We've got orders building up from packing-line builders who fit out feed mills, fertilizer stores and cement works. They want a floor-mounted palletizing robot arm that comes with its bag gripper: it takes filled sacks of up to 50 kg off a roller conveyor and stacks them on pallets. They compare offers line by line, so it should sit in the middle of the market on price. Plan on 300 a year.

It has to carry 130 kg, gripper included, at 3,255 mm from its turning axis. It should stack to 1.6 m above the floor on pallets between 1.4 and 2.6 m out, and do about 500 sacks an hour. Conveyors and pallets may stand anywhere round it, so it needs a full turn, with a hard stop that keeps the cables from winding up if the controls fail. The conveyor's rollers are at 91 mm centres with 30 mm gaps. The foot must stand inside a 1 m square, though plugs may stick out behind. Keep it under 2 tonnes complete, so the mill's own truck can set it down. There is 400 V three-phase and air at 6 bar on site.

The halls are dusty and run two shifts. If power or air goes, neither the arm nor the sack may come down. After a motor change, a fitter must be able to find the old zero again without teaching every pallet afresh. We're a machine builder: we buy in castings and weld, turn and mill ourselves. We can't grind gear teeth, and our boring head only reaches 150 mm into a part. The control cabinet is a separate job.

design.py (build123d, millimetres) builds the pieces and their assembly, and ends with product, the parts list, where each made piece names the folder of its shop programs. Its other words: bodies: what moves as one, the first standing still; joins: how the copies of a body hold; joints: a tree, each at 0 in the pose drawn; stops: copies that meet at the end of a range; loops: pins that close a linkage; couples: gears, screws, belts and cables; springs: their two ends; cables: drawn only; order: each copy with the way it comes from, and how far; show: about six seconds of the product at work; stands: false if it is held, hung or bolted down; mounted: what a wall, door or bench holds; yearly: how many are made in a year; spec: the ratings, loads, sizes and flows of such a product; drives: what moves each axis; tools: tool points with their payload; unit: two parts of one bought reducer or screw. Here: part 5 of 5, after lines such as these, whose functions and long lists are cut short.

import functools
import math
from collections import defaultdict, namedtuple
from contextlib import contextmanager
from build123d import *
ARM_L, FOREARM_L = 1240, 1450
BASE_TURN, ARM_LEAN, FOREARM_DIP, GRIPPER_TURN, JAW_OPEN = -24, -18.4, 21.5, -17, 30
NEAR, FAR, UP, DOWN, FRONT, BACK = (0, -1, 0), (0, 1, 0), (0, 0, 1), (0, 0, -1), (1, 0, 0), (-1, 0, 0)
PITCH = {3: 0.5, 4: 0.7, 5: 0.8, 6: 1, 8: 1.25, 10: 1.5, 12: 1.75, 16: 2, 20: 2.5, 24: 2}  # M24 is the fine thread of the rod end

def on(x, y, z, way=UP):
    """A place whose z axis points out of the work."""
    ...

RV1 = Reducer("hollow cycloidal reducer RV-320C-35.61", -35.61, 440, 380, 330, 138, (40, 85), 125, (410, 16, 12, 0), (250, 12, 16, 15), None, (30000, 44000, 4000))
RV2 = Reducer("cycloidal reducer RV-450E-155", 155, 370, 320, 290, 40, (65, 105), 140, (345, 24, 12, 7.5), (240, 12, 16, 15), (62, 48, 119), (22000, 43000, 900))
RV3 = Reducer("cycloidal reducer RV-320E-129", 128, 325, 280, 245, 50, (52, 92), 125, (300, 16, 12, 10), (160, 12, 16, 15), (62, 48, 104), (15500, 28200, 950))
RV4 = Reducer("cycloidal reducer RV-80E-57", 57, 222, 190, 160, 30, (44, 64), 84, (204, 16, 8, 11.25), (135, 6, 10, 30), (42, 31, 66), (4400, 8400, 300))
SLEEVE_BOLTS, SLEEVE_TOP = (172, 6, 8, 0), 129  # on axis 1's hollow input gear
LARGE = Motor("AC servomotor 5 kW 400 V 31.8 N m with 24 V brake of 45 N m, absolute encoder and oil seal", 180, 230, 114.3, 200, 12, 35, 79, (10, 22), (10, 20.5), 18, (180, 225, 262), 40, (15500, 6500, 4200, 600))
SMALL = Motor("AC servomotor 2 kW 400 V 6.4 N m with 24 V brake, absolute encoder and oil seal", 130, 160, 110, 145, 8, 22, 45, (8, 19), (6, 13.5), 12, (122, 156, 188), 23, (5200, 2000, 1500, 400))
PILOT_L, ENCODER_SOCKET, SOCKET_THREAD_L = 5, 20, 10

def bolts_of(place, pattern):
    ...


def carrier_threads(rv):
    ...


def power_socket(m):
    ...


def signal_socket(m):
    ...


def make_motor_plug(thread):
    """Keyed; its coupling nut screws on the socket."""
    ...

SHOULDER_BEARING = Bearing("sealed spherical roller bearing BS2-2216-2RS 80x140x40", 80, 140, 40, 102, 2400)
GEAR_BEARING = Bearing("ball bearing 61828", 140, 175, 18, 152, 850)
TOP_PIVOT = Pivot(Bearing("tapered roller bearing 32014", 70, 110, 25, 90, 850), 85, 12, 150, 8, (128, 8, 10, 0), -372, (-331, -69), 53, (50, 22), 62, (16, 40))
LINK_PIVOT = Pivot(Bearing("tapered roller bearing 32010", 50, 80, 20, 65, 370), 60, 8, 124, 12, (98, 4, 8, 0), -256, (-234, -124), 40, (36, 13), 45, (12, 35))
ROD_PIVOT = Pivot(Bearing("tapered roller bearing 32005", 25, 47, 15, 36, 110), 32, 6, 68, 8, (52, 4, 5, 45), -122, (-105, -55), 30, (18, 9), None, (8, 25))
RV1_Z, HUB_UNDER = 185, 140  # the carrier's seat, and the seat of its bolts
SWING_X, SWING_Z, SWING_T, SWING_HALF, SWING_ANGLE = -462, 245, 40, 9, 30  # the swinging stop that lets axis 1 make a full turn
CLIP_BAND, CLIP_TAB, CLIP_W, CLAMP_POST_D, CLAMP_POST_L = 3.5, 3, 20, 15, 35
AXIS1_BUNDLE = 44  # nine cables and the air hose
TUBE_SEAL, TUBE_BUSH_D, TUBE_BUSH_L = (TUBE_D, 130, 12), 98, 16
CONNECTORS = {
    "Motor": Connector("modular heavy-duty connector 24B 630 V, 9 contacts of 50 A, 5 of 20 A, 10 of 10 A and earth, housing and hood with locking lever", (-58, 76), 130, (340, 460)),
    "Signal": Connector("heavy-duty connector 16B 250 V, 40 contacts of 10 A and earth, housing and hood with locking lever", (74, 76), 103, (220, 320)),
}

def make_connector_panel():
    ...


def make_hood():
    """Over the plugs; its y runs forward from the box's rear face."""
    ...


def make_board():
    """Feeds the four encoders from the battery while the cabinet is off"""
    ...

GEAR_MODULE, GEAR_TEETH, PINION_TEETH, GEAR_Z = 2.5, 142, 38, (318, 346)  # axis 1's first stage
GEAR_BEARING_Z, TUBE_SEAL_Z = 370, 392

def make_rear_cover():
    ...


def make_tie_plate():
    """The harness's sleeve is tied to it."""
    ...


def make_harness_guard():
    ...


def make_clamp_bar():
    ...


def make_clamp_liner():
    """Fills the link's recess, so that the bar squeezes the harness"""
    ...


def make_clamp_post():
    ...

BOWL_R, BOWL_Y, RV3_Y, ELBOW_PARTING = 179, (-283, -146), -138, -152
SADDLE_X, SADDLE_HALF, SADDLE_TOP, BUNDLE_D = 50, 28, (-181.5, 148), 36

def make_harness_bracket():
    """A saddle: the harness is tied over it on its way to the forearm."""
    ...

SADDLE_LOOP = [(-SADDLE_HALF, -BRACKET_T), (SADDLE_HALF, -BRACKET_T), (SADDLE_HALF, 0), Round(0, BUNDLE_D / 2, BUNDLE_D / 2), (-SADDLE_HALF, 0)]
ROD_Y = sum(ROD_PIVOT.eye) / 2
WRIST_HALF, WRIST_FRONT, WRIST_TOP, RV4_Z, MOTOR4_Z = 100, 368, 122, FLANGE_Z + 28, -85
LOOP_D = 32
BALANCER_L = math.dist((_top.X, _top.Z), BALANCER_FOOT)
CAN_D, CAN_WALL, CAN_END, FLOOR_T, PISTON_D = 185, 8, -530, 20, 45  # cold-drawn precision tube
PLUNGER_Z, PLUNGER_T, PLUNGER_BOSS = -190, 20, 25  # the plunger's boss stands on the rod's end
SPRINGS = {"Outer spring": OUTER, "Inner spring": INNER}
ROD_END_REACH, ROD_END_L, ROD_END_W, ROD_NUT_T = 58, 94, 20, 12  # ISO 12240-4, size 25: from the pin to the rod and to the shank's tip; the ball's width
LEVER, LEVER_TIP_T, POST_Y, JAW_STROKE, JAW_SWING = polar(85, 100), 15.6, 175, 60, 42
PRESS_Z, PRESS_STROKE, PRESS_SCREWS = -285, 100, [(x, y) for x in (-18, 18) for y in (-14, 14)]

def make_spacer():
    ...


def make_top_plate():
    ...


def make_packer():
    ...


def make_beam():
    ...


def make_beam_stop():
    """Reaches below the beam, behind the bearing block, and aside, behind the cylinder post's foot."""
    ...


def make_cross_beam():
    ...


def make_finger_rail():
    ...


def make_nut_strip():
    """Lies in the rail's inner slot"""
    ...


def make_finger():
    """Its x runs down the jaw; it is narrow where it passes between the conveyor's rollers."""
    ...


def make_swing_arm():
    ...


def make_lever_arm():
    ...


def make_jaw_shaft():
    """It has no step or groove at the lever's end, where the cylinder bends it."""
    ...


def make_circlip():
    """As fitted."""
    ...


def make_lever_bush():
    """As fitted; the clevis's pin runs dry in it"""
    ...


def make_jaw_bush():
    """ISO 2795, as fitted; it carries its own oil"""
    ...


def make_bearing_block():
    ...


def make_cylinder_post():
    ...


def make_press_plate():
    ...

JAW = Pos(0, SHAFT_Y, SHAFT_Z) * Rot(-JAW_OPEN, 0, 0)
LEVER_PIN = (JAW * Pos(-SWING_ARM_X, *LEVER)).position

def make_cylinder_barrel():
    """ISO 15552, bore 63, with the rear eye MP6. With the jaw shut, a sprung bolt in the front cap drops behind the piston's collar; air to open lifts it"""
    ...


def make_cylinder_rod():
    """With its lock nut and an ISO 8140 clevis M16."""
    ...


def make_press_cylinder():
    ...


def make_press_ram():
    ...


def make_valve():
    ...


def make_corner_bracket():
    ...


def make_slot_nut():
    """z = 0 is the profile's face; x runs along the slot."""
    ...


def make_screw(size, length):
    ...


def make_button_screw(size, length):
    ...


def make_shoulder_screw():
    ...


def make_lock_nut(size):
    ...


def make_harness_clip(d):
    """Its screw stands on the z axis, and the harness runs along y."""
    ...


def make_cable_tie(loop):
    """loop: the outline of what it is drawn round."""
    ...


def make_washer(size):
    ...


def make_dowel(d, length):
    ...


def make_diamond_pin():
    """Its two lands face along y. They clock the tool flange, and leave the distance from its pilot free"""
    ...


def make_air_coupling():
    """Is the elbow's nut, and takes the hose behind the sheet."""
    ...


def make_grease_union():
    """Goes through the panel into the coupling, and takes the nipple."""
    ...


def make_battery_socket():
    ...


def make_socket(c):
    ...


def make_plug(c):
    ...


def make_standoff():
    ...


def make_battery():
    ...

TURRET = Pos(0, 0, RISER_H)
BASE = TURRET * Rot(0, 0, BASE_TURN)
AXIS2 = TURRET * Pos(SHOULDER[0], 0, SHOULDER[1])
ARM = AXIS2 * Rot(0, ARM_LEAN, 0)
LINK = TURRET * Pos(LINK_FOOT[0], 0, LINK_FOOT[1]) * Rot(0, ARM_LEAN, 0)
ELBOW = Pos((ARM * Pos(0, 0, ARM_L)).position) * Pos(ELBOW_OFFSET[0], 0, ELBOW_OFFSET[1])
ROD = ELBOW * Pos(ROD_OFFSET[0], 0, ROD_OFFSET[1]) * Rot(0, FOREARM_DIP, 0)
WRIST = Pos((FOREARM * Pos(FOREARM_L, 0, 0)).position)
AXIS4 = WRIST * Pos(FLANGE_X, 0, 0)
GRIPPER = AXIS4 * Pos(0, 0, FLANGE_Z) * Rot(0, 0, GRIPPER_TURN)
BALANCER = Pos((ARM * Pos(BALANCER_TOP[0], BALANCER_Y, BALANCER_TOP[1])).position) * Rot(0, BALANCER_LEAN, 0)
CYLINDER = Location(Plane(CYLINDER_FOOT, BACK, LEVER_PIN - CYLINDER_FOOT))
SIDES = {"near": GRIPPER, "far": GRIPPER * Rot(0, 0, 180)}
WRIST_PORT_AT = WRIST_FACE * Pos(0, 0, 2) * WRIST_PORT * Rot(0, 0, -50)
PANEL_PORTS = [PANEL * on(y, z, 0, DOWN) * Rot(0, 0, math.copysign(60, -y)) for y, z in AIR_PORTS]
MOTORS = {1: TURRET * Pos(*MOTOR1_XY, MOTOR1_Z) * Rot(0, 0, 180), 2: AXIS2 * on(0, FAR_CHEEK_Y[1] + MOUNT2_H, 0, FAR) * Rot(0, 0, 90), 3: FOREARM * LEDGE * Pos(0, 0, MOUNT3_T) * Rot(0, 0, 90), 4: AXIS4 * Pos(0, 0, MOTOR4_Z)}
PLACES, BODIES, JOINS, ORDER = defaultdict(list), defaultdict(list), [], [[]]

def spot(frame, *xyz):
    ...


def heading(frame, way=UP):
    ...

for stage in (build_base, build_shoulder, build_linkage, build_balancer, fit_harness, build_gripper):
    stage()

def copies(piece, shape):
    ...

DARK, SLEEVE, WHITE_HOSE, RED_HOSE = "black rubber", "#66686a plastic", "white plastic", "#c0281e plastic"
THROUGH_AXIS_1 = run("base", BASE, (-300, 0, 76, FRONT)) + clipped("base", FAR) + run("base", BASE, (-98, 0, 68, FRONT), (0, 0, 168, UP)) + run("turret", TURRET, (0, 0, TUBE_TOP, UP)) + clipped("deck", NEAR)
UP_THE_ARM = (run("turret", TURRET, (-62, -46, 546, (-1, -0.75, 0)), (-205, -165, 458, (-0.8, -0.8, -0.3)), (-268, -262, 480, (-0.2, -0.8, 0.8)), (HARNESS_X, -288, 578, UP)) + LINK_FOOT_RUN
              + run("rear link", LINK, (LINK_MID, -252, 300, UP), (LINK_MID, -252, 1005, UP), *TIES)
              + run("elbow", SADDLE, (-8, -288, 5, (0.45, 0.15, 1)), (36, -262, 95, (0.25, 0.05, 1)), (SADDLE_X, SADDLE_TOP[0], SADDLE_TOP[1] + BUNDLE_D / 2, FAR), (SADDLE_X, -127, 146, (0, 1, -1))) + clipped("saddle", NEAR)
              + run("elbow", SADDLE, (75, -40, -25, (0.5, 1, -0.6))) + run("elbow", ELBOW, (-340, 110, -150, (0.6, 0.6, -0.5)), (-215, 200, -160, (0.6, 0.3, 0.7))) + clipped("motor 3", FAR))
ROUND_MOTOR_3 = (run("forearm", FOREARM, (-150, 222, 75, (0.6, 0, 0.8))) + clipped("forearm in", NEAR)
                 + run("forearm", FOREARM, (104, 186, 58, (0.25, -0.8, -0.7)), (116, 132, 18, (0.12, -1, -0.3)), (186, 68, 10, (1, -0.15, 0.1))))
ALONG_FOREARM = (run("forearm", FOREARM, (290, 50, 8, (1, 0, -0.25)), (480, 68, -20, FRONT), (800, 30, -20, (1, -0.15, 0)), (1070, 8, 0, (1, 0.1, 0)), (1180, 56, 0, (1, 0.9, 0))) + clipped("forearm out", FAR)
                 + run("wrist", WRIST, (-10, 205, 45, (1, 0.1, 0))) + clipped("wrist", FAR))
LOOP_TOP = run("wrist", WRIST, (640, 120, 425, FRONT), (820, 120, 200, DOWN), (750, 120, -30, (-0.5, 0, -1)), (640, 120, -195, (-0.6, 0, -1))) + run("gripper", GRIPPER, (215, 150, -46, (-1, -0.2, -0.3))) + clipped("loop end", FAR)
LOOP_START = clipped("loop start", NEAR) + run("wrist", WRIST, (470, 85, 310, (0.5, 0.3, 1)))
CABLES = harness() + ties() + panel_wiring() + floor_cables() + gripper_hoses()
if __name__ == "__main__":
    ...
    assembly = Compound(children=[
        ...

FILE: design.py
        *copies("Clamp post", make_clamp_post()),  # Clamp post
        *copies("Clamp bar", make_clamp_bar()),  # Clamp bar
        *copies("Clamp liner", make_clamp_liner()),  # Clamp liner
        *copies("Tie plate", make_tie_plate()),  # Tie plate
        *copies("Harness guard", make_harness_guard()),  # Harness guard
        *copies("Harness bracket", make_harness_bracket()),  # Harness bracket
        *copies("Round plug M40", make_motor_plug(LARGE.socket)),  # Round plug M40
        *copies("Round plug M23", make_motor_plug(SMALL.socket)),  # Round plug M23
        *copies("Round plug M20", make_motor_plug(ENCODER_SOCKET)),  # Round plug M20
        *copies("Harness clip 44", make_harness_clip(AXIS1_BUNDLE)),  # Harness clip 44
        *copies("Harness clip 36", make_harness_clip(BUNDLE_D)),  # Harness clip 36
        *copies("Harness clip 32", make_harness_clip(LOOP_D)),  # Harness clip 32
        *copies("Lock nut M6", make_lock_nut(6)),  # Lock nut M6
        *copies("Saddle tie", make_cable_tie(SADDLE_LOOP)),  # Saddle tie
        *copies("Rear cover", make_rear_cover()),  # Rear cover
        *copies("Washer M6", make_washer(6)),  # Washer M6
        *copies("Connector panel", make_connector_panel()),  # Connector panel
        *copies("Motor socket", make_socket(CONNECTORS["Motor"])),  # Motor socket
        *copies("Signal socket", make_socket(CONNECTORS["Signal"])),  # Signal socket
        *copies("Grease union", make_grease_union()),  # Grease union
        *copies("Grease coupling", make_air_coupling()),  # Grease coupling
        *copies("Standoff", make_standoff()),  # Standoff
        *copies("Battery board", make_board()),  # Battery board
        *copies("Battery socket", make_battery_socket()),  # Battery socket
        *copies("Battery", make_battery()),  # Battery
        *copies("Motor plug", make_plug(CONNECTORS["Motor"])),  # Motor plug
        *copies("Signal plug", make_plug(CONNECTORS["Signal"])),  # Signal plug
        *copies("Hood", make_hood()),  # Hood
        *copies("Jaw shaft", make_jaw_shaft()),  # Jaw shaft
        *copies("Jaw bush", make_jaw_bush()),  # Jaw bush
        *copies("Jaw circlip", make_circlip()),  # Jaw circlip
        *copies("Lever bush", make_lever_bush()),  # Lever bush
        *copies("Bearing block", make_bearing_block()),  # Bearing block
        *copies("Lever arm", make_lever_arm()),  # Lever arm
        *copies("Dowel 8x40", make_dowel(8, 40)),  # Dowel 8x40
        *copies("Swing arm", make_swing_arm()),  # Swing arm
        *copies("Finger rail", make_finger_rail()),  # Finger rail
        *copies("Nut strip", make_nut_strip()),  # Nut strip
        *copies("Finger", make_finger()),  # Finger
        *copies("Button screw M5x14", make_button_screw(5, 14)),  # Button screw M5x14
        *copies("Beam", make_beam()),  # Beam
        *copies("Beam stop", make_beam_stop()),  # Beam stop
        *copies("Slot nut", make_slot_nut()),  # Slot nut
        *copies("Corner bracket", make_corner_bracket()),  # Corner bracket
        *copies("Packer", make_packer()),  # Packer
        *copies("Cross beam", make_cross_beam()),  # Cross beam
        *copies("Press cylinder", make_press_cylinder()),  # Press cylinder
        *copies("Press ram", make_press_ram()),  # Press ram
        *copies("Valve", make_valve()),  # Valve
        *copies("Jaw cylinder", make_cylinder_barrel()),  # Jaw cylinder
        *copies("Jaw cylinder rod", make_cylinder_rod()),  # Jaw cylinder rod
        *copies("Cylinder post", make_cylinder_post()),  # Cylinder post
        *copies("Large washer", make_washer(8)),  # Large washer
        *copies("Shoulder screw", make_shoulder_screw()),  # Shoulder screw
        *copies("Lock nut M12", make_lock_nut(12)),  # Lock nut M12
        *copies("Press plate", make_press_plate()),  # Press plate
        *copies("Button screw M8x20", make_button_screw(8, 20)),  # Button screw M8x20
        *copies("Top plate", make_top_plate()),  # Top plate
        *copies("Spacer", make_spacer()),  # Spacer
        *copies("Dowel 10x24", make_dowel(10, 24)),  # Dowel 10x24
        *copies("Diamond pin", make_diamond_pin()),  # Diamond pin
        *copies("Dowel 16x32", make_dowel(16, 32)),  # Dowel 16x32
        *copies("Hard dowel 20x60", make_dowel(20, 60)),  # Hard dowel 20x60
        *copies("Screw M3x6", make_screw(3, 6)),  # Screw M3x6
        *copies("Screw M4x8", make_screw(4, 8)),  # Screw M4x8
        *copies("Screw M5x10", make_screw(5, 10)),  # Screw M5x10
        *copies("Screw M5x45", make_screw(5, 45)),  # Screw M5x45
        *copies("Screw M6x10", make_screw(6, 10)),  # Screw M6x10
        *copies("Screw M6x12", make_screw(6, 12)),  # Screw M6x12
        *copies("Screw M6x16", make_screw(6, 16)),  # Screw M6x16
        *copies("Screw M6x50", make_screw(6, 50)),  # Screw M6x50
        *copies("Screw M8x12", make_screw(8, 12)),  # Screw M8x12
        *copies("Screw M8x16", make_screw(8, 16)),  # Screw M8x16
        *copies("Screw M8x20", make_screw(8, 20)),  # Screw M8x20
        *copies("Screw M8x25", make_screw(8, 25)),  # Screw M8x25
        *copies("Screw M8x30", make_screw(8, 30)),  # Screw M8x30
        *copies("Screw M8x35", make_screw(8, 35)),  # Screw M8x35
        *copies("Screw M8x45", make_screw(8, 45)),  # Screw M8x45
        *copies("Screw M8x60", make_screw(8, 60)),  # Screw M8x60
        *copies("Screw M8x75", make_screw(8, 75)),  # Screw M8x75
        *copies("Screw M8x80", make_screw(8, 80)),  # Screw M8x80
        *copies("Screw M10x12", make_screw(10, 12)),  # Screw M10x12
        *copies("Screw M10x25", make_screw(10, 25)),  # Screw M10x25
        *copies("Screw M10x30", make_screw(10, 30)),  # Screw M10x30
        *copies("Screw M10x35", make_screw(10, 35)),  # Screw M10x35
        *copies("Screw M10x45", make_screw(10, 45)),  # Screw M10x45
        *copies("Screw M10x60", make_screw(10, 60)),  # Screw M10x60
        *copies("Screw M10x190", make_screw(10, 190)),  # Screw M10x190
        *copies("Screw M12x16", make_screw(12, 16)),  # Screw M12x16
        *copies("Screw M12x30", make_screw(12, 30)),  # Screw M12x30
        *copies("Screw M12x35", make_screw(12, 35)),  # Screw M12x35
        *copies("Screw M12x40", make_screw(12, 40)),  # Screw M12x40
        *copies("Screw M12x60", make_screw(12, 60)),  # Screw M12x60
        *copies("Screw M12x65", make_screw(12, 65)),  # Screw M12x65
        *copies("Screw M12x70", make_screw(12, 70)),  # Screw M12x70
        *copies("Screw M12x100", make_screw(12, 100)),  # Screw M12x100
        *copies("Screw M16x40", make_screw(16, 40)),  # Screw M16x40
        *copies("Screw M16x60", make_screw(16, 60)),  # Screw M16x60
        *copies("Screw M16x65", make_screw(16, 65)),  # Screw M16x65
        *copies("Screw M16x70", make_screw(16, 70)),  # Screw M16x70
        *copies("Screw M16x110", make_screw(16, 110)),  # Screw M16x110
        *copies("Screw M20x50", make_screw(20, 50)),  # Screw M20x50
        *copies("Screw M20x120", make_screw(20, 120)),  # Screw M20x120
    ])

WHITE, GREEN, RED, BLACK = "#e4e7e0 paint", "#0b5f4b paint", "#a3202a paint", "blackened steel"
IRON, S235, C45, ALLOY, ALU, CAST_ALU = "ductile iron", "mild steel S235", "steel C45", "alloy steel 42CrMo4", "aluminium 6061-T6", "aluminium A356"
MADE = [  # material, finish, pieces
    (S235, GREEN, ["Riser foot", "Riser wall", "Riser corner", "Riser top"]),
    (IRON, WHITE, ["Base", "Turret", "Lower arm", "Rear link", "Elbow housing"]),
    (CAST_ALU, WHITE, ["Forearm", "Upper rod", "Wrist housing"]),
    (S235, WHITE, ["Connector panel", "Hood", "Rear cover", "Harness guard", "Harness bracket", "Deck bracket", "Zero mark", "Tie plate", "Clamp bar", "Wrist cover", "Wrist bracket", "Balancer eye", "Balancer head", "Can flange", "Can", "Can floor"]),
    ("structural steel S355", WHITE, ["Swing stop", "Stop dog"]),
    (C45, WHITE, ["Tool flange"]),
    (ALU, WHITE, ["Shoulder motor mount", "Spacer"]),
    (ALU, "aluminium", ["Elbow motor mount", "Wrist motor mount", "Top plate", "Packer", "Beam stop"]),
    (ALLOY, WHITE, ["Top pivot pin", "Wrist pin"]),
    (ALLOY, BLACK, ["Link pin", "Rod pin", "Shoulder pin", "Rod foot pin", "Eye pin", "Balancer rod", "Swing post"]),
    (S235, BLACK, ["Pad plate"]),
    (C45, BLACK, ["Top pivot sleeve", "Link sleeve", "Rod sleeve", "Pinion washer", "Plunger"]),
    (S235, "zinc steel", ["Cable tube", "Clamp post", "Pad sleeve", "Nut strip", "Cylinder post"]),
    (ALLOY, "steel", ["Centre gear", "Pinion"]),
    (C45, "chrome", ["Jaw shaft"]),
    (C45, "brass", ["Eye retainer"]),
    ("rubber NBR", "black rubber", ["Clamp liner"]),
    ("rubber NBR", "#e6e0bd plastic", ["Dog pad"]),
    ("spring steel", "steel", list(SPRINGS)),
    ("acetal (POM)", "#e6e0bd plastic", ["Stop pad", "Tube bush", "Spring guide"]),
    ("aluminium 6063-T6", "aluminium", ["Beam", "Cross beam", "Finger rail"]),
    (S235, RED, ["Swing arm", "Lever arm"]),
    (ALU, RED, ["Bearing block"]),
    ("stainless steel 304", "stainless steel", ["Finger"]),
    ("plywood", "#8a5236 paint", ["Press plate"]),
    ("FR4", "#1d6b3a plastic", ["Battery board"]),
    (C45, "steel", ["Rod spacer"]),
]
PIECES = {name: {"folder": name.lower().replace(" ", "_"), "material": material, "finish": finish} for material, finish, names in MADE for name in names}


def threads(places, size, depth, male=False, pitch=None):
    return [{"male": male, "d": size, "pitch": pitch or PITCH[size], "from": spot(p), "to": spot(p, 0, 0, -depth)} for p in places]


def bought(piece, name, grams, finish="steel", material="steel", **more):
    PIECES[piece] = {"bought": name, "grams": grams, "finish": finish, "material": material, **more}


# Cap screws are class 12.9, and all screws are set with thread locker. The flat joints of the grease rooms (carriers, motors, motor mounts)
# and their outlet screws take liquid sealant, which has no piece here
for piece in PLACES:
    kind, _, size = piece.rpartition(" ")
    if standard := {"Screw": "ISO4762", "Button screw": "ISO7380", "Set screw": "ISO4026", "Lock nut": "ISO7040", "Thin nut": "ISO4035", "Washer": "ISO7089", "Dowel": "ISO2338"}.get(kind):
        PIECES[piece] = {"bought": f"{standard} {size}", "finish": BLACK if kind in ("Screw", "Thin nut") and size not in ("M6x10", "M12x16", "M12x40") else "zinc steel"}
PIECES["Screw M20x120"]["finish"] = "brass"
for axis, rv in enumerate((RV1, RV2, RV3, RV4), 1):
    bought(f"Reducer {axis} case", rv.name, rv.grams[0], WHITE if rv in (RV2, RV4) else "steel")
    bought(f"Reducer {axis} carrier", rv.name, rv.grams[1], **({} if rv is RV2 else {"threads": threads(*carrier_threads(rv))}))
    bought(f"Reducer {axis} input gear", rv.name, rv.grams[2], **({"threads": threads(bolts_of(Pos(0, 0, SLEEVE_TOP), SLEEVE_BOLTS), 8, 15)} if rv is RV1 else {}))
    bought(f"Reducer {axis} seal", rv.name, rv.carrier_d // 4, "black rubber", "rubber NBR")
    PIECES[f"O-ring {axis}"] = {"bought": f"ORING {rv.body_d - 5}x3"}
for size, m in (("Large", LARGE), ("Small", SMALL)):
    ends = {"stator": threads([power_socket(m)], m.socket, 13, True, 1), "encoder": threads([signal_socket(m)], ENCODER_SOCKET, 13, True, 1), "rotor": threads([on(0, 0, -m.shaft_l, DOWN)], *m.end_thread)}
    for part, grams, finish in zip(("stator", "rotor", "brake", "encoder"), m.grams, ("black paint", "steel", "black paint", "dark grey plastic")):
        bought(f"{size} motor {part}", m.name, grams, finish, **({"threads": ends[part]} if part in ends else {}))
for thread, use, grams in ((LARGE.socket, "power plug, 4 contacts of 50 A and 2 for the brake", 300), (SMALL.socket, "power plug, 4 contacts of 20 A and 2 for the brake", 120), (ENCODER_SOCKET, "encoder plug, 9 contacts", 60)):
    bought(f"Round plug M{thread}", f"keyed round {use}, coupling nut M{thread}x1", grams, "nickel", "zinc", threads=threads([Location()], thread, SOCKET_THREAD_L, pitch=1))
for name, b in (("Top pivot", TOP_PIVOT.bearing), ("Link", LINK_PIVOT.bearing), ("Rod", ROD_PIVOT.bearing), ("Gear", GEAR_BEARING), ("Shoulder", SHOULDER_BEARING)):
    bought(f"{name} bearing inner ring", b.name, round(b.grams * 0.4))
    bought(f"{name} bearing outer ring", b.name, round(b.grams * 0.6))
for name, p in (("Top pivot", TOP_PIVOT), ("Link", LINK_PIVOT), ("Rod", ROD_PIVOT)):
    bought(f"{name} seal", f"lip seal DIN 3760 {p.step}x{p.bearing.d}x{p.seal_w} NBR", p.step // 2, "black rubber", "rubber NBR")
    if p.shim_d:
        bought(f"{name} shim", f"shim ring DIN 988 {p.spigot[0]}x{p.shim_d}x1", round(0.006 * (p.shim_d**2 - p.spigot[0] ** 2), 1))
bought("Tube seal", "lip seal DIN 3760 {}x{}x{} NBR".format(*TUBE_SEAL), 60, "black rubber", "rubber NBR")
bought("Eyebolt", "eyebolt DIN 580 M20", 450, WHITE, threads=threads([Location()], 20, 30, True))
bought("Grease nipple", "grease nipple DIN 71412 M8", 6, "zinc steel", threads=threads([Location()], 8, 7, True))
bought("Air elbow", "push-in elbow, male M12, for 12 mm tube", 35, "black plastic", "brass", threads=threads([Location()], 12, 14, True))
bought("Air union", "push-in union elbow for 12 mm tube", 25, WHITE_HOSE, "PBT")
bought("Air coupling", "push-in coupling, female M12, for 12 mm tube", 30, "nickel", "brass", threads=threads([on(0, 0, 0, DOWN)], 12, 13))
bought("Battery socket", "panel socket M8, two poles, keyed", 6, "nickel", "brass", threads=threads([Location()], 8, 9, True))
bought("Large washer", "washer ISO 7093 8.4x24x2", 6, "zinc steel")
bought("Shoulder screw", "shoulder screw ISO 7379 16x35 M12", 105, BLACK, threads=threads([Pos(0, 0, -35)], 12, 18, True))
for name, c in CONNECTORS.items():
    for part, grams in zip(("socket", "plug"), c.grams):
        bought(f"{name} {part}", c.name, grams, "grey paint", "aluminium")
bought("Grease elbow", "push-in elbow, male M12, for 12 mm tube, with NBR seals", 35, "nickel", "brass", threads=threads([Location()], 12, 14, True))
bought("Grease coupling", "push-in coupling, female M12, for 12 mm tube, with NBR seals", 30, "nickel", "brass", threads=threads([on(0, 0, 0, DOWN)], 12, 13))
bought("Grease union", "reducing union, male M12, female M8", 24, "nickel", "brass", threads=threads([Location()], 12, 14, True) + threads([Pos(0, 0, 12)], 8, 10))
bought("Eye bush", "maintenance-free bush 50x60x60, filament-wound with PTFE liner and two lip seals", 100, "black plastic", "phenolic laminate")
bought("Thrust washer", "thrust washer 50x78x2, self-lubricating bearing plastic", 8, "black plastic", "PA6")
bought("Hard dowel 20x60", "hardened dowel ISO 8734 20x60", 147)
bought("Diamond pin", "diamond locating pin DIN 6321 C 10x10, hardened, head g6, shank 6 n6", 6)
bought("Guide bush", "self-lubricating bush 45x55x40, bronze with graphite plugs", 240, "bronze", "bronze")
bought("Jaw bush", "self-lubricating bush ISO 2795 25x30x30, oil-filled sintered bronze", 44, "bronze", "sintered bronze")
bought("Jaw circlip", "retaining ring DIN 471 25x1.2", 1.9, "steel", "spring steel", flexible=True)
bought("Lever bush", "maintenance-free wrapped bush ISO 3547 16x18x15, bronze-backed with PTFE liner", 6, "bronze", "bronze")
bought("Wiper", "rod wiper 45x55x7 NBR in a steel case", 12, "black rubber", "rubber NBR")
bought("Guide ring", "guide strip 10x1.5, PTFE with bronze", 24, "#7a5a3a plastic", "PTFE", flexible=True)
bought("Rod end", "maintenance-free rod end ISO 12240-4 GAR25-UK-2RS, M24x2, PTFE fabric, sealed, static rating 105 kN", 470, BLACK, threads=threads([on(0, 0, ROD_END_L - 53, DOWN)], 24, 53, True))
bought("Rod end ball", PIECES["Rod end"]["bought"], 75, "chrome")
for d in (AXIS1_BUNDLE, BUNDLE_D, LOOP_D):
    bought(f"Harness clip {d}", f"rubber-lined P-clip DIN 3016 {d}x{CLIP_W}", d + 4, "black rubber")
bought("Saddle tie", "cable tie 4.8x300", 1.4, "black plastic", "PA6", flexible=True)
bought("Standoff", "hexagon spacer M3x10, male and female", 2, "brass", "brass", threads=threads([Location()], 3, 4, True) + threads([Pos(0, 0, 10)], 3, 7))
bought("Battery", "encoder battery pack, lithium thionyl chloride 3.6 V 5.2 Ah, not rechargeable, with fuse and plug", 60, "black plastic", "ABS")
bought("Slot nut", "T-slot nut M8, slot 10", 18, "zinc steel", threads=threads([Pos(0, 0, -1.5)], 8, 10.5))
bought("Corner bracket", "corner bracket 45x90 for slot 10", 130, "aluminium", "aluminium")
bought("Valve", "manifold with two 5/2 solenoid valves 24 V 1 W, detented, with non-return valve at the inlet, silencers and pressure switch", 480, "dark grey plastic", "aluminium")
bought("Jaw cylinder", "pneumatic cylinder ISO 15552 63x60 with end lock of 2000 N when extended, rear eye, rod clevis, throttles, pilot-operated non-return valve with hand vent in the closing port, and two reed switches", 2040, "aluminium", "aluminium")
bought("Jaw cylinder rod", PIECES["Jaw cylinder"]["bought"], 1000, "chrome")
bought("Press cylinder", "guided pneumatic cylinder 25x100 with two reed switches", 1500, "aluminium", "aluminium")
bought("Press ram", PIECES["Press cylinder"]["bought"], 950, "chrome", threads=threads([on(x, y, PRESS_Z, DOWN) for x, y in PRESS_SCREWS], 8, 12))


def joint(name, parent, body, at, axis, travel=None, kind="hinge", **more):
    return {"name": name, "type": kind, "on": parent, "moves": body, "at": at, "axis": list(axis), **({"range": [round(v, 1) for v in travel]} if travel else {}), **more}


SHOULDER_RANGE, ELBOW_RANGE = (-50 - ARM_LEAN, 90 - ARM_LEAN), (-120 + FOREARM_DIP, 15 + FOREARM_DIP)
# The forearm folds right back only with the lower arm well forward: the controller limits the elbow by the shoulder's angle, and keeps
# the gripper off the floor. The flange turns twice round; with this gripper's hose loop, programs use one turn of that.
CAN_AXIS = heading(BALANCER, DOWN)

product = {
    "name": "Four-axis palletizing robot with bag gripper",
    "yearly": 300,
    "pieces": PIECES,
    "bodies": dict(BODIES),
    "joins": JOINS,
    "joints": [
        joint("turret", "base", "turret", spot(TURRET, 0, 0, RV1_Z + 60), UP, (-180 + BASE_TURN, 180 + BASE_TURN)),
        joint("centre gear", "turret", "centre gear", spot(TURRET, 0, 0, GEAR_BEARING_Z), UP),
        joint("rotor 1", "turret", "rotor 1", spot(MOTORS[1]), UP),
        joint("swing stop", "base", "swing stop", spot(BASE, SWING_X, 0, SWING_Z + 10), UP, (-SWING_ANGLE, SWING_ANGLE), holds_by="load"),  # the turret's dog pushes it to either lug
        joint("shoulder", "turret", "lower arm", spot(AXIS2), FAR, SHOULDER_RANGE),
        joint("rotor 2", "turret", "rotor 2", spot(MOTORS[2]), FAR),
        joint("top pivot", "lower arm", "elbow", spot(ARM, 0, -200, ARM_L), NEAR, SHOULDER_RANGE),
        joint("link foot", "turret", "rear link", spot(LINK, 0, -180, 0), FAR, SHOULDER_RANGE),
        joint("balancer eye", "lower arm", "can", spot(BALANCER), FAR, (-3, 17)),
        joint("balancer rod", "can", "plunger", spot(BALANCER, 0, 0, CAN_END), CAN_AXIS, (-34, 66), "slide"),
        joint("elbow", "elbow", "forearm", spot(ELBOW, 0, RV3_Y, 0), NEAR, ELBOW_RANGE, after={"shoulder": 80}),
        joint("rotor 3", "forearm", "rotor 3", spot(MOTORS[3]), NEAR),
        joint("wrist pivot", "forearm", "wrist", spot(WRIST), FAR, ELBOW_RANGE),
        joint("rod pivot", "elbow", "upper rod", spot(ROD, 0, ROD_Y, 0), NEAR, ELBOW_RANGE),
        joint("flange", "wrist", "gripper", spot(AXIS4, 0, 0, RV4_Z), UP, (-360 - GRIPPER_TURN, 360 - GRIPPER_TURN)),
        joint("rotor 4", "wrist", "rotor 4", spot(MOTORS[4]), UP),
        joint("press", "gripper", "press plate", spot(GRIPPER, 0, 0, -200), DOWN, (0, PRESS_STROKE), "slide"),
        *[j for side, frame in SIDES.items() for j in (
            joint(f"{side} jaw", "gripper", f"{side} jaw", spot(frame * JAW), heading(frame, FRONT), (0, JAW_SWING)),
            joint(f"{side} cylinder", "gripper", f"{side} cylinder", spot(frame * CYLINDER), heading(frame, FRONT), (-3, 3)),
            joint(f"{side} fingers", f"{side} cylinder", f"{side} piston", spot(frame * CYLINDER, 0, 0, 150), heading(frame * CYLINDER), (0, JAW_STROKE), "slide"))],
    ],
    "stops": [{"joint": "swing stop", "at": side * SWING_ANGLE, "between": ["Swing stop-1", "Base-1"]} for side in (1, -1)],
    "loops": [
        {"between": ["rear link", "elbow"], "at": spot(LINK, 0, -180, ARM_L), "axis": FAR},
        {"between": ["upper rod", "wrist"], "at": spot(ROD, FOREARM_L, ROD_Y, 0), "axis": FAR},
        {"between": ["plunger", "turret"], "at": spot(BALANCER, 0, 0, -BALANCER_L), "axis": FAR},
        *[{"between": [f"{side} piston", f"{side} jaw"], "at": spot(frame, *LEVER_PIN), "axis": heading(frame, FRONT)} for side, frame in SIDES.items()],
    ],
    "couples": [
        {"follows": "centre gear", "drive": "turret", "ratio": RV1.ratio, "between": ["Reducer 1 input gear-1", "Reducer 1 carrier-1"], "unit": True},
        {"follows": "rotor 1", "drive": "centre gear", "ratio": -GEAR_TEETH / PINION_TEETH, "between": ["Pinion-1", "Centre gear-1"]},
        *[{"follows": f"rotor {axis}", "drive": name, "ratio": rv.ratio, "between": [f"Reducer {axis} input gear-1", f"Reducer {axis} carrier-1"], "unit": True}
          for axis, name, rv in ((2, "shoulder", RV2), (3, "elbow", RV3), (4, "flange", RV4))],
    ],
    "springs": [{"copy": f"{name}-1", "from": ["can", spot(BALANCER, 0, 0, CAN_END + FLOOR_T + s.seat)], "to": ["plunger", spot(BALANCER, 0, 0, PLUNGER_Z + PLUNGER_BOSS - s.seat)]} for name, s in SPRINGS.items()],

    "drives": [  # motor torque x ratio x 0.85, or the reducer's rating where that is less; cylinders at 6 bar
        {"joint": "turret", "by": ["Large motor stator-1", "Large motor rotor-1"], "rated": 3130, "peak": 7840, "speed": 135, "brake": True},
        {"joint": "shoulder", "by": ["Large motor stator-2", "Large motor rotor-2"], "rated": 4190, "peak": 10400, "speed": 110, "brake": True},
        {"joint": "elbow", "by": ["Large motor stator-3", "Large motor rotor-3"], "rated": 3130, "peak": 7840, "speed": 130, "brake": True},
        {"joint": "flange", "by": ["Small motor stator-1", "Small motor rotor-1"], "rated": 310, "peak": 930, "speed": 400, "brake": True},
        *[{"joint": f"{side} fingers", "by": [f"Jaw cylinder-{k}", f"Jaw cylinder rod-{k}"], "rated": 1680, "peak": 1870, "speed": 250} for k, side in enumerate(SIDES, 1)],
        {"joint": "press", "by": ["Press cylinder-1", "Press ram-1"], "rated": 225, "peak": 290, "speed": 300},
    ],
    # The 130 kg include the gripper's 45. With that load and the balancer the shoulder holds 4110 N m at most, leaning 58 degrees: 98 % of its
    # rating, with 6300 of its peak left for speeding up. The elbow holds 2830 with the forearm level, 90 % of its rating.
    "tools": [{"on": "Tool flange-1", "at": spot(GRIPPER), "payload_kg": 130}],
    "cables": CABLES,
    "order": ORDER[0],
    "show": [
        {"move": {"shoulder": 10, "elbow": -11}, "seconds": 0.8},
        {"move": {"near fingers": JAW_STROKE, "far fingers": JAW_STROKE, "press": 60}, "seconds": 0.5},
        {"move": {"shoulder": 0, "elbow": 14}, "seconds": 0.8},
        {"move": {"turret": 100, "shoulder": 48, "elbow": -8, "flange": -83}, "seconds": 1.3},
        {"move": {"shoulder": 58, "elbow": -26}, "seconds": 0.7},
        {"move": {"near fingers": 0, "far fingers": 0, "press": 0}, "seconds": 0.5},
        {"move": {"turret": 0, "shoulder": 0, "elbow": 0, "flange": 0}, "seconds": 1.5},
    ],
    "stands": False,
    "mounted": ["Riser foot-1"],
    "spec": {
        "grams": 1_575_000,  # the arm's 1350 kg, and an estimated 180 for the riser and 45 for the gripper
        "volts": 400,
        "watts": 5000,
        "work": [{"drive": f"{side} fingers", "by": "fluid", "out": f"{side} jaw", "travel": 40, "newtons": 65000, "rated": 1680} for side in SIDES],  # half of a 50 kg sack, lifted at 0.5 g under the press
        "flows": [{"of": "air", "bar": 6, "in": spot(port, 0, 24, 25), "out": spot(port, 0, 0, -12), "bore": 6} for port in (PANEL_PORTS[0], WRIST_PORT_AT)],
    },
}
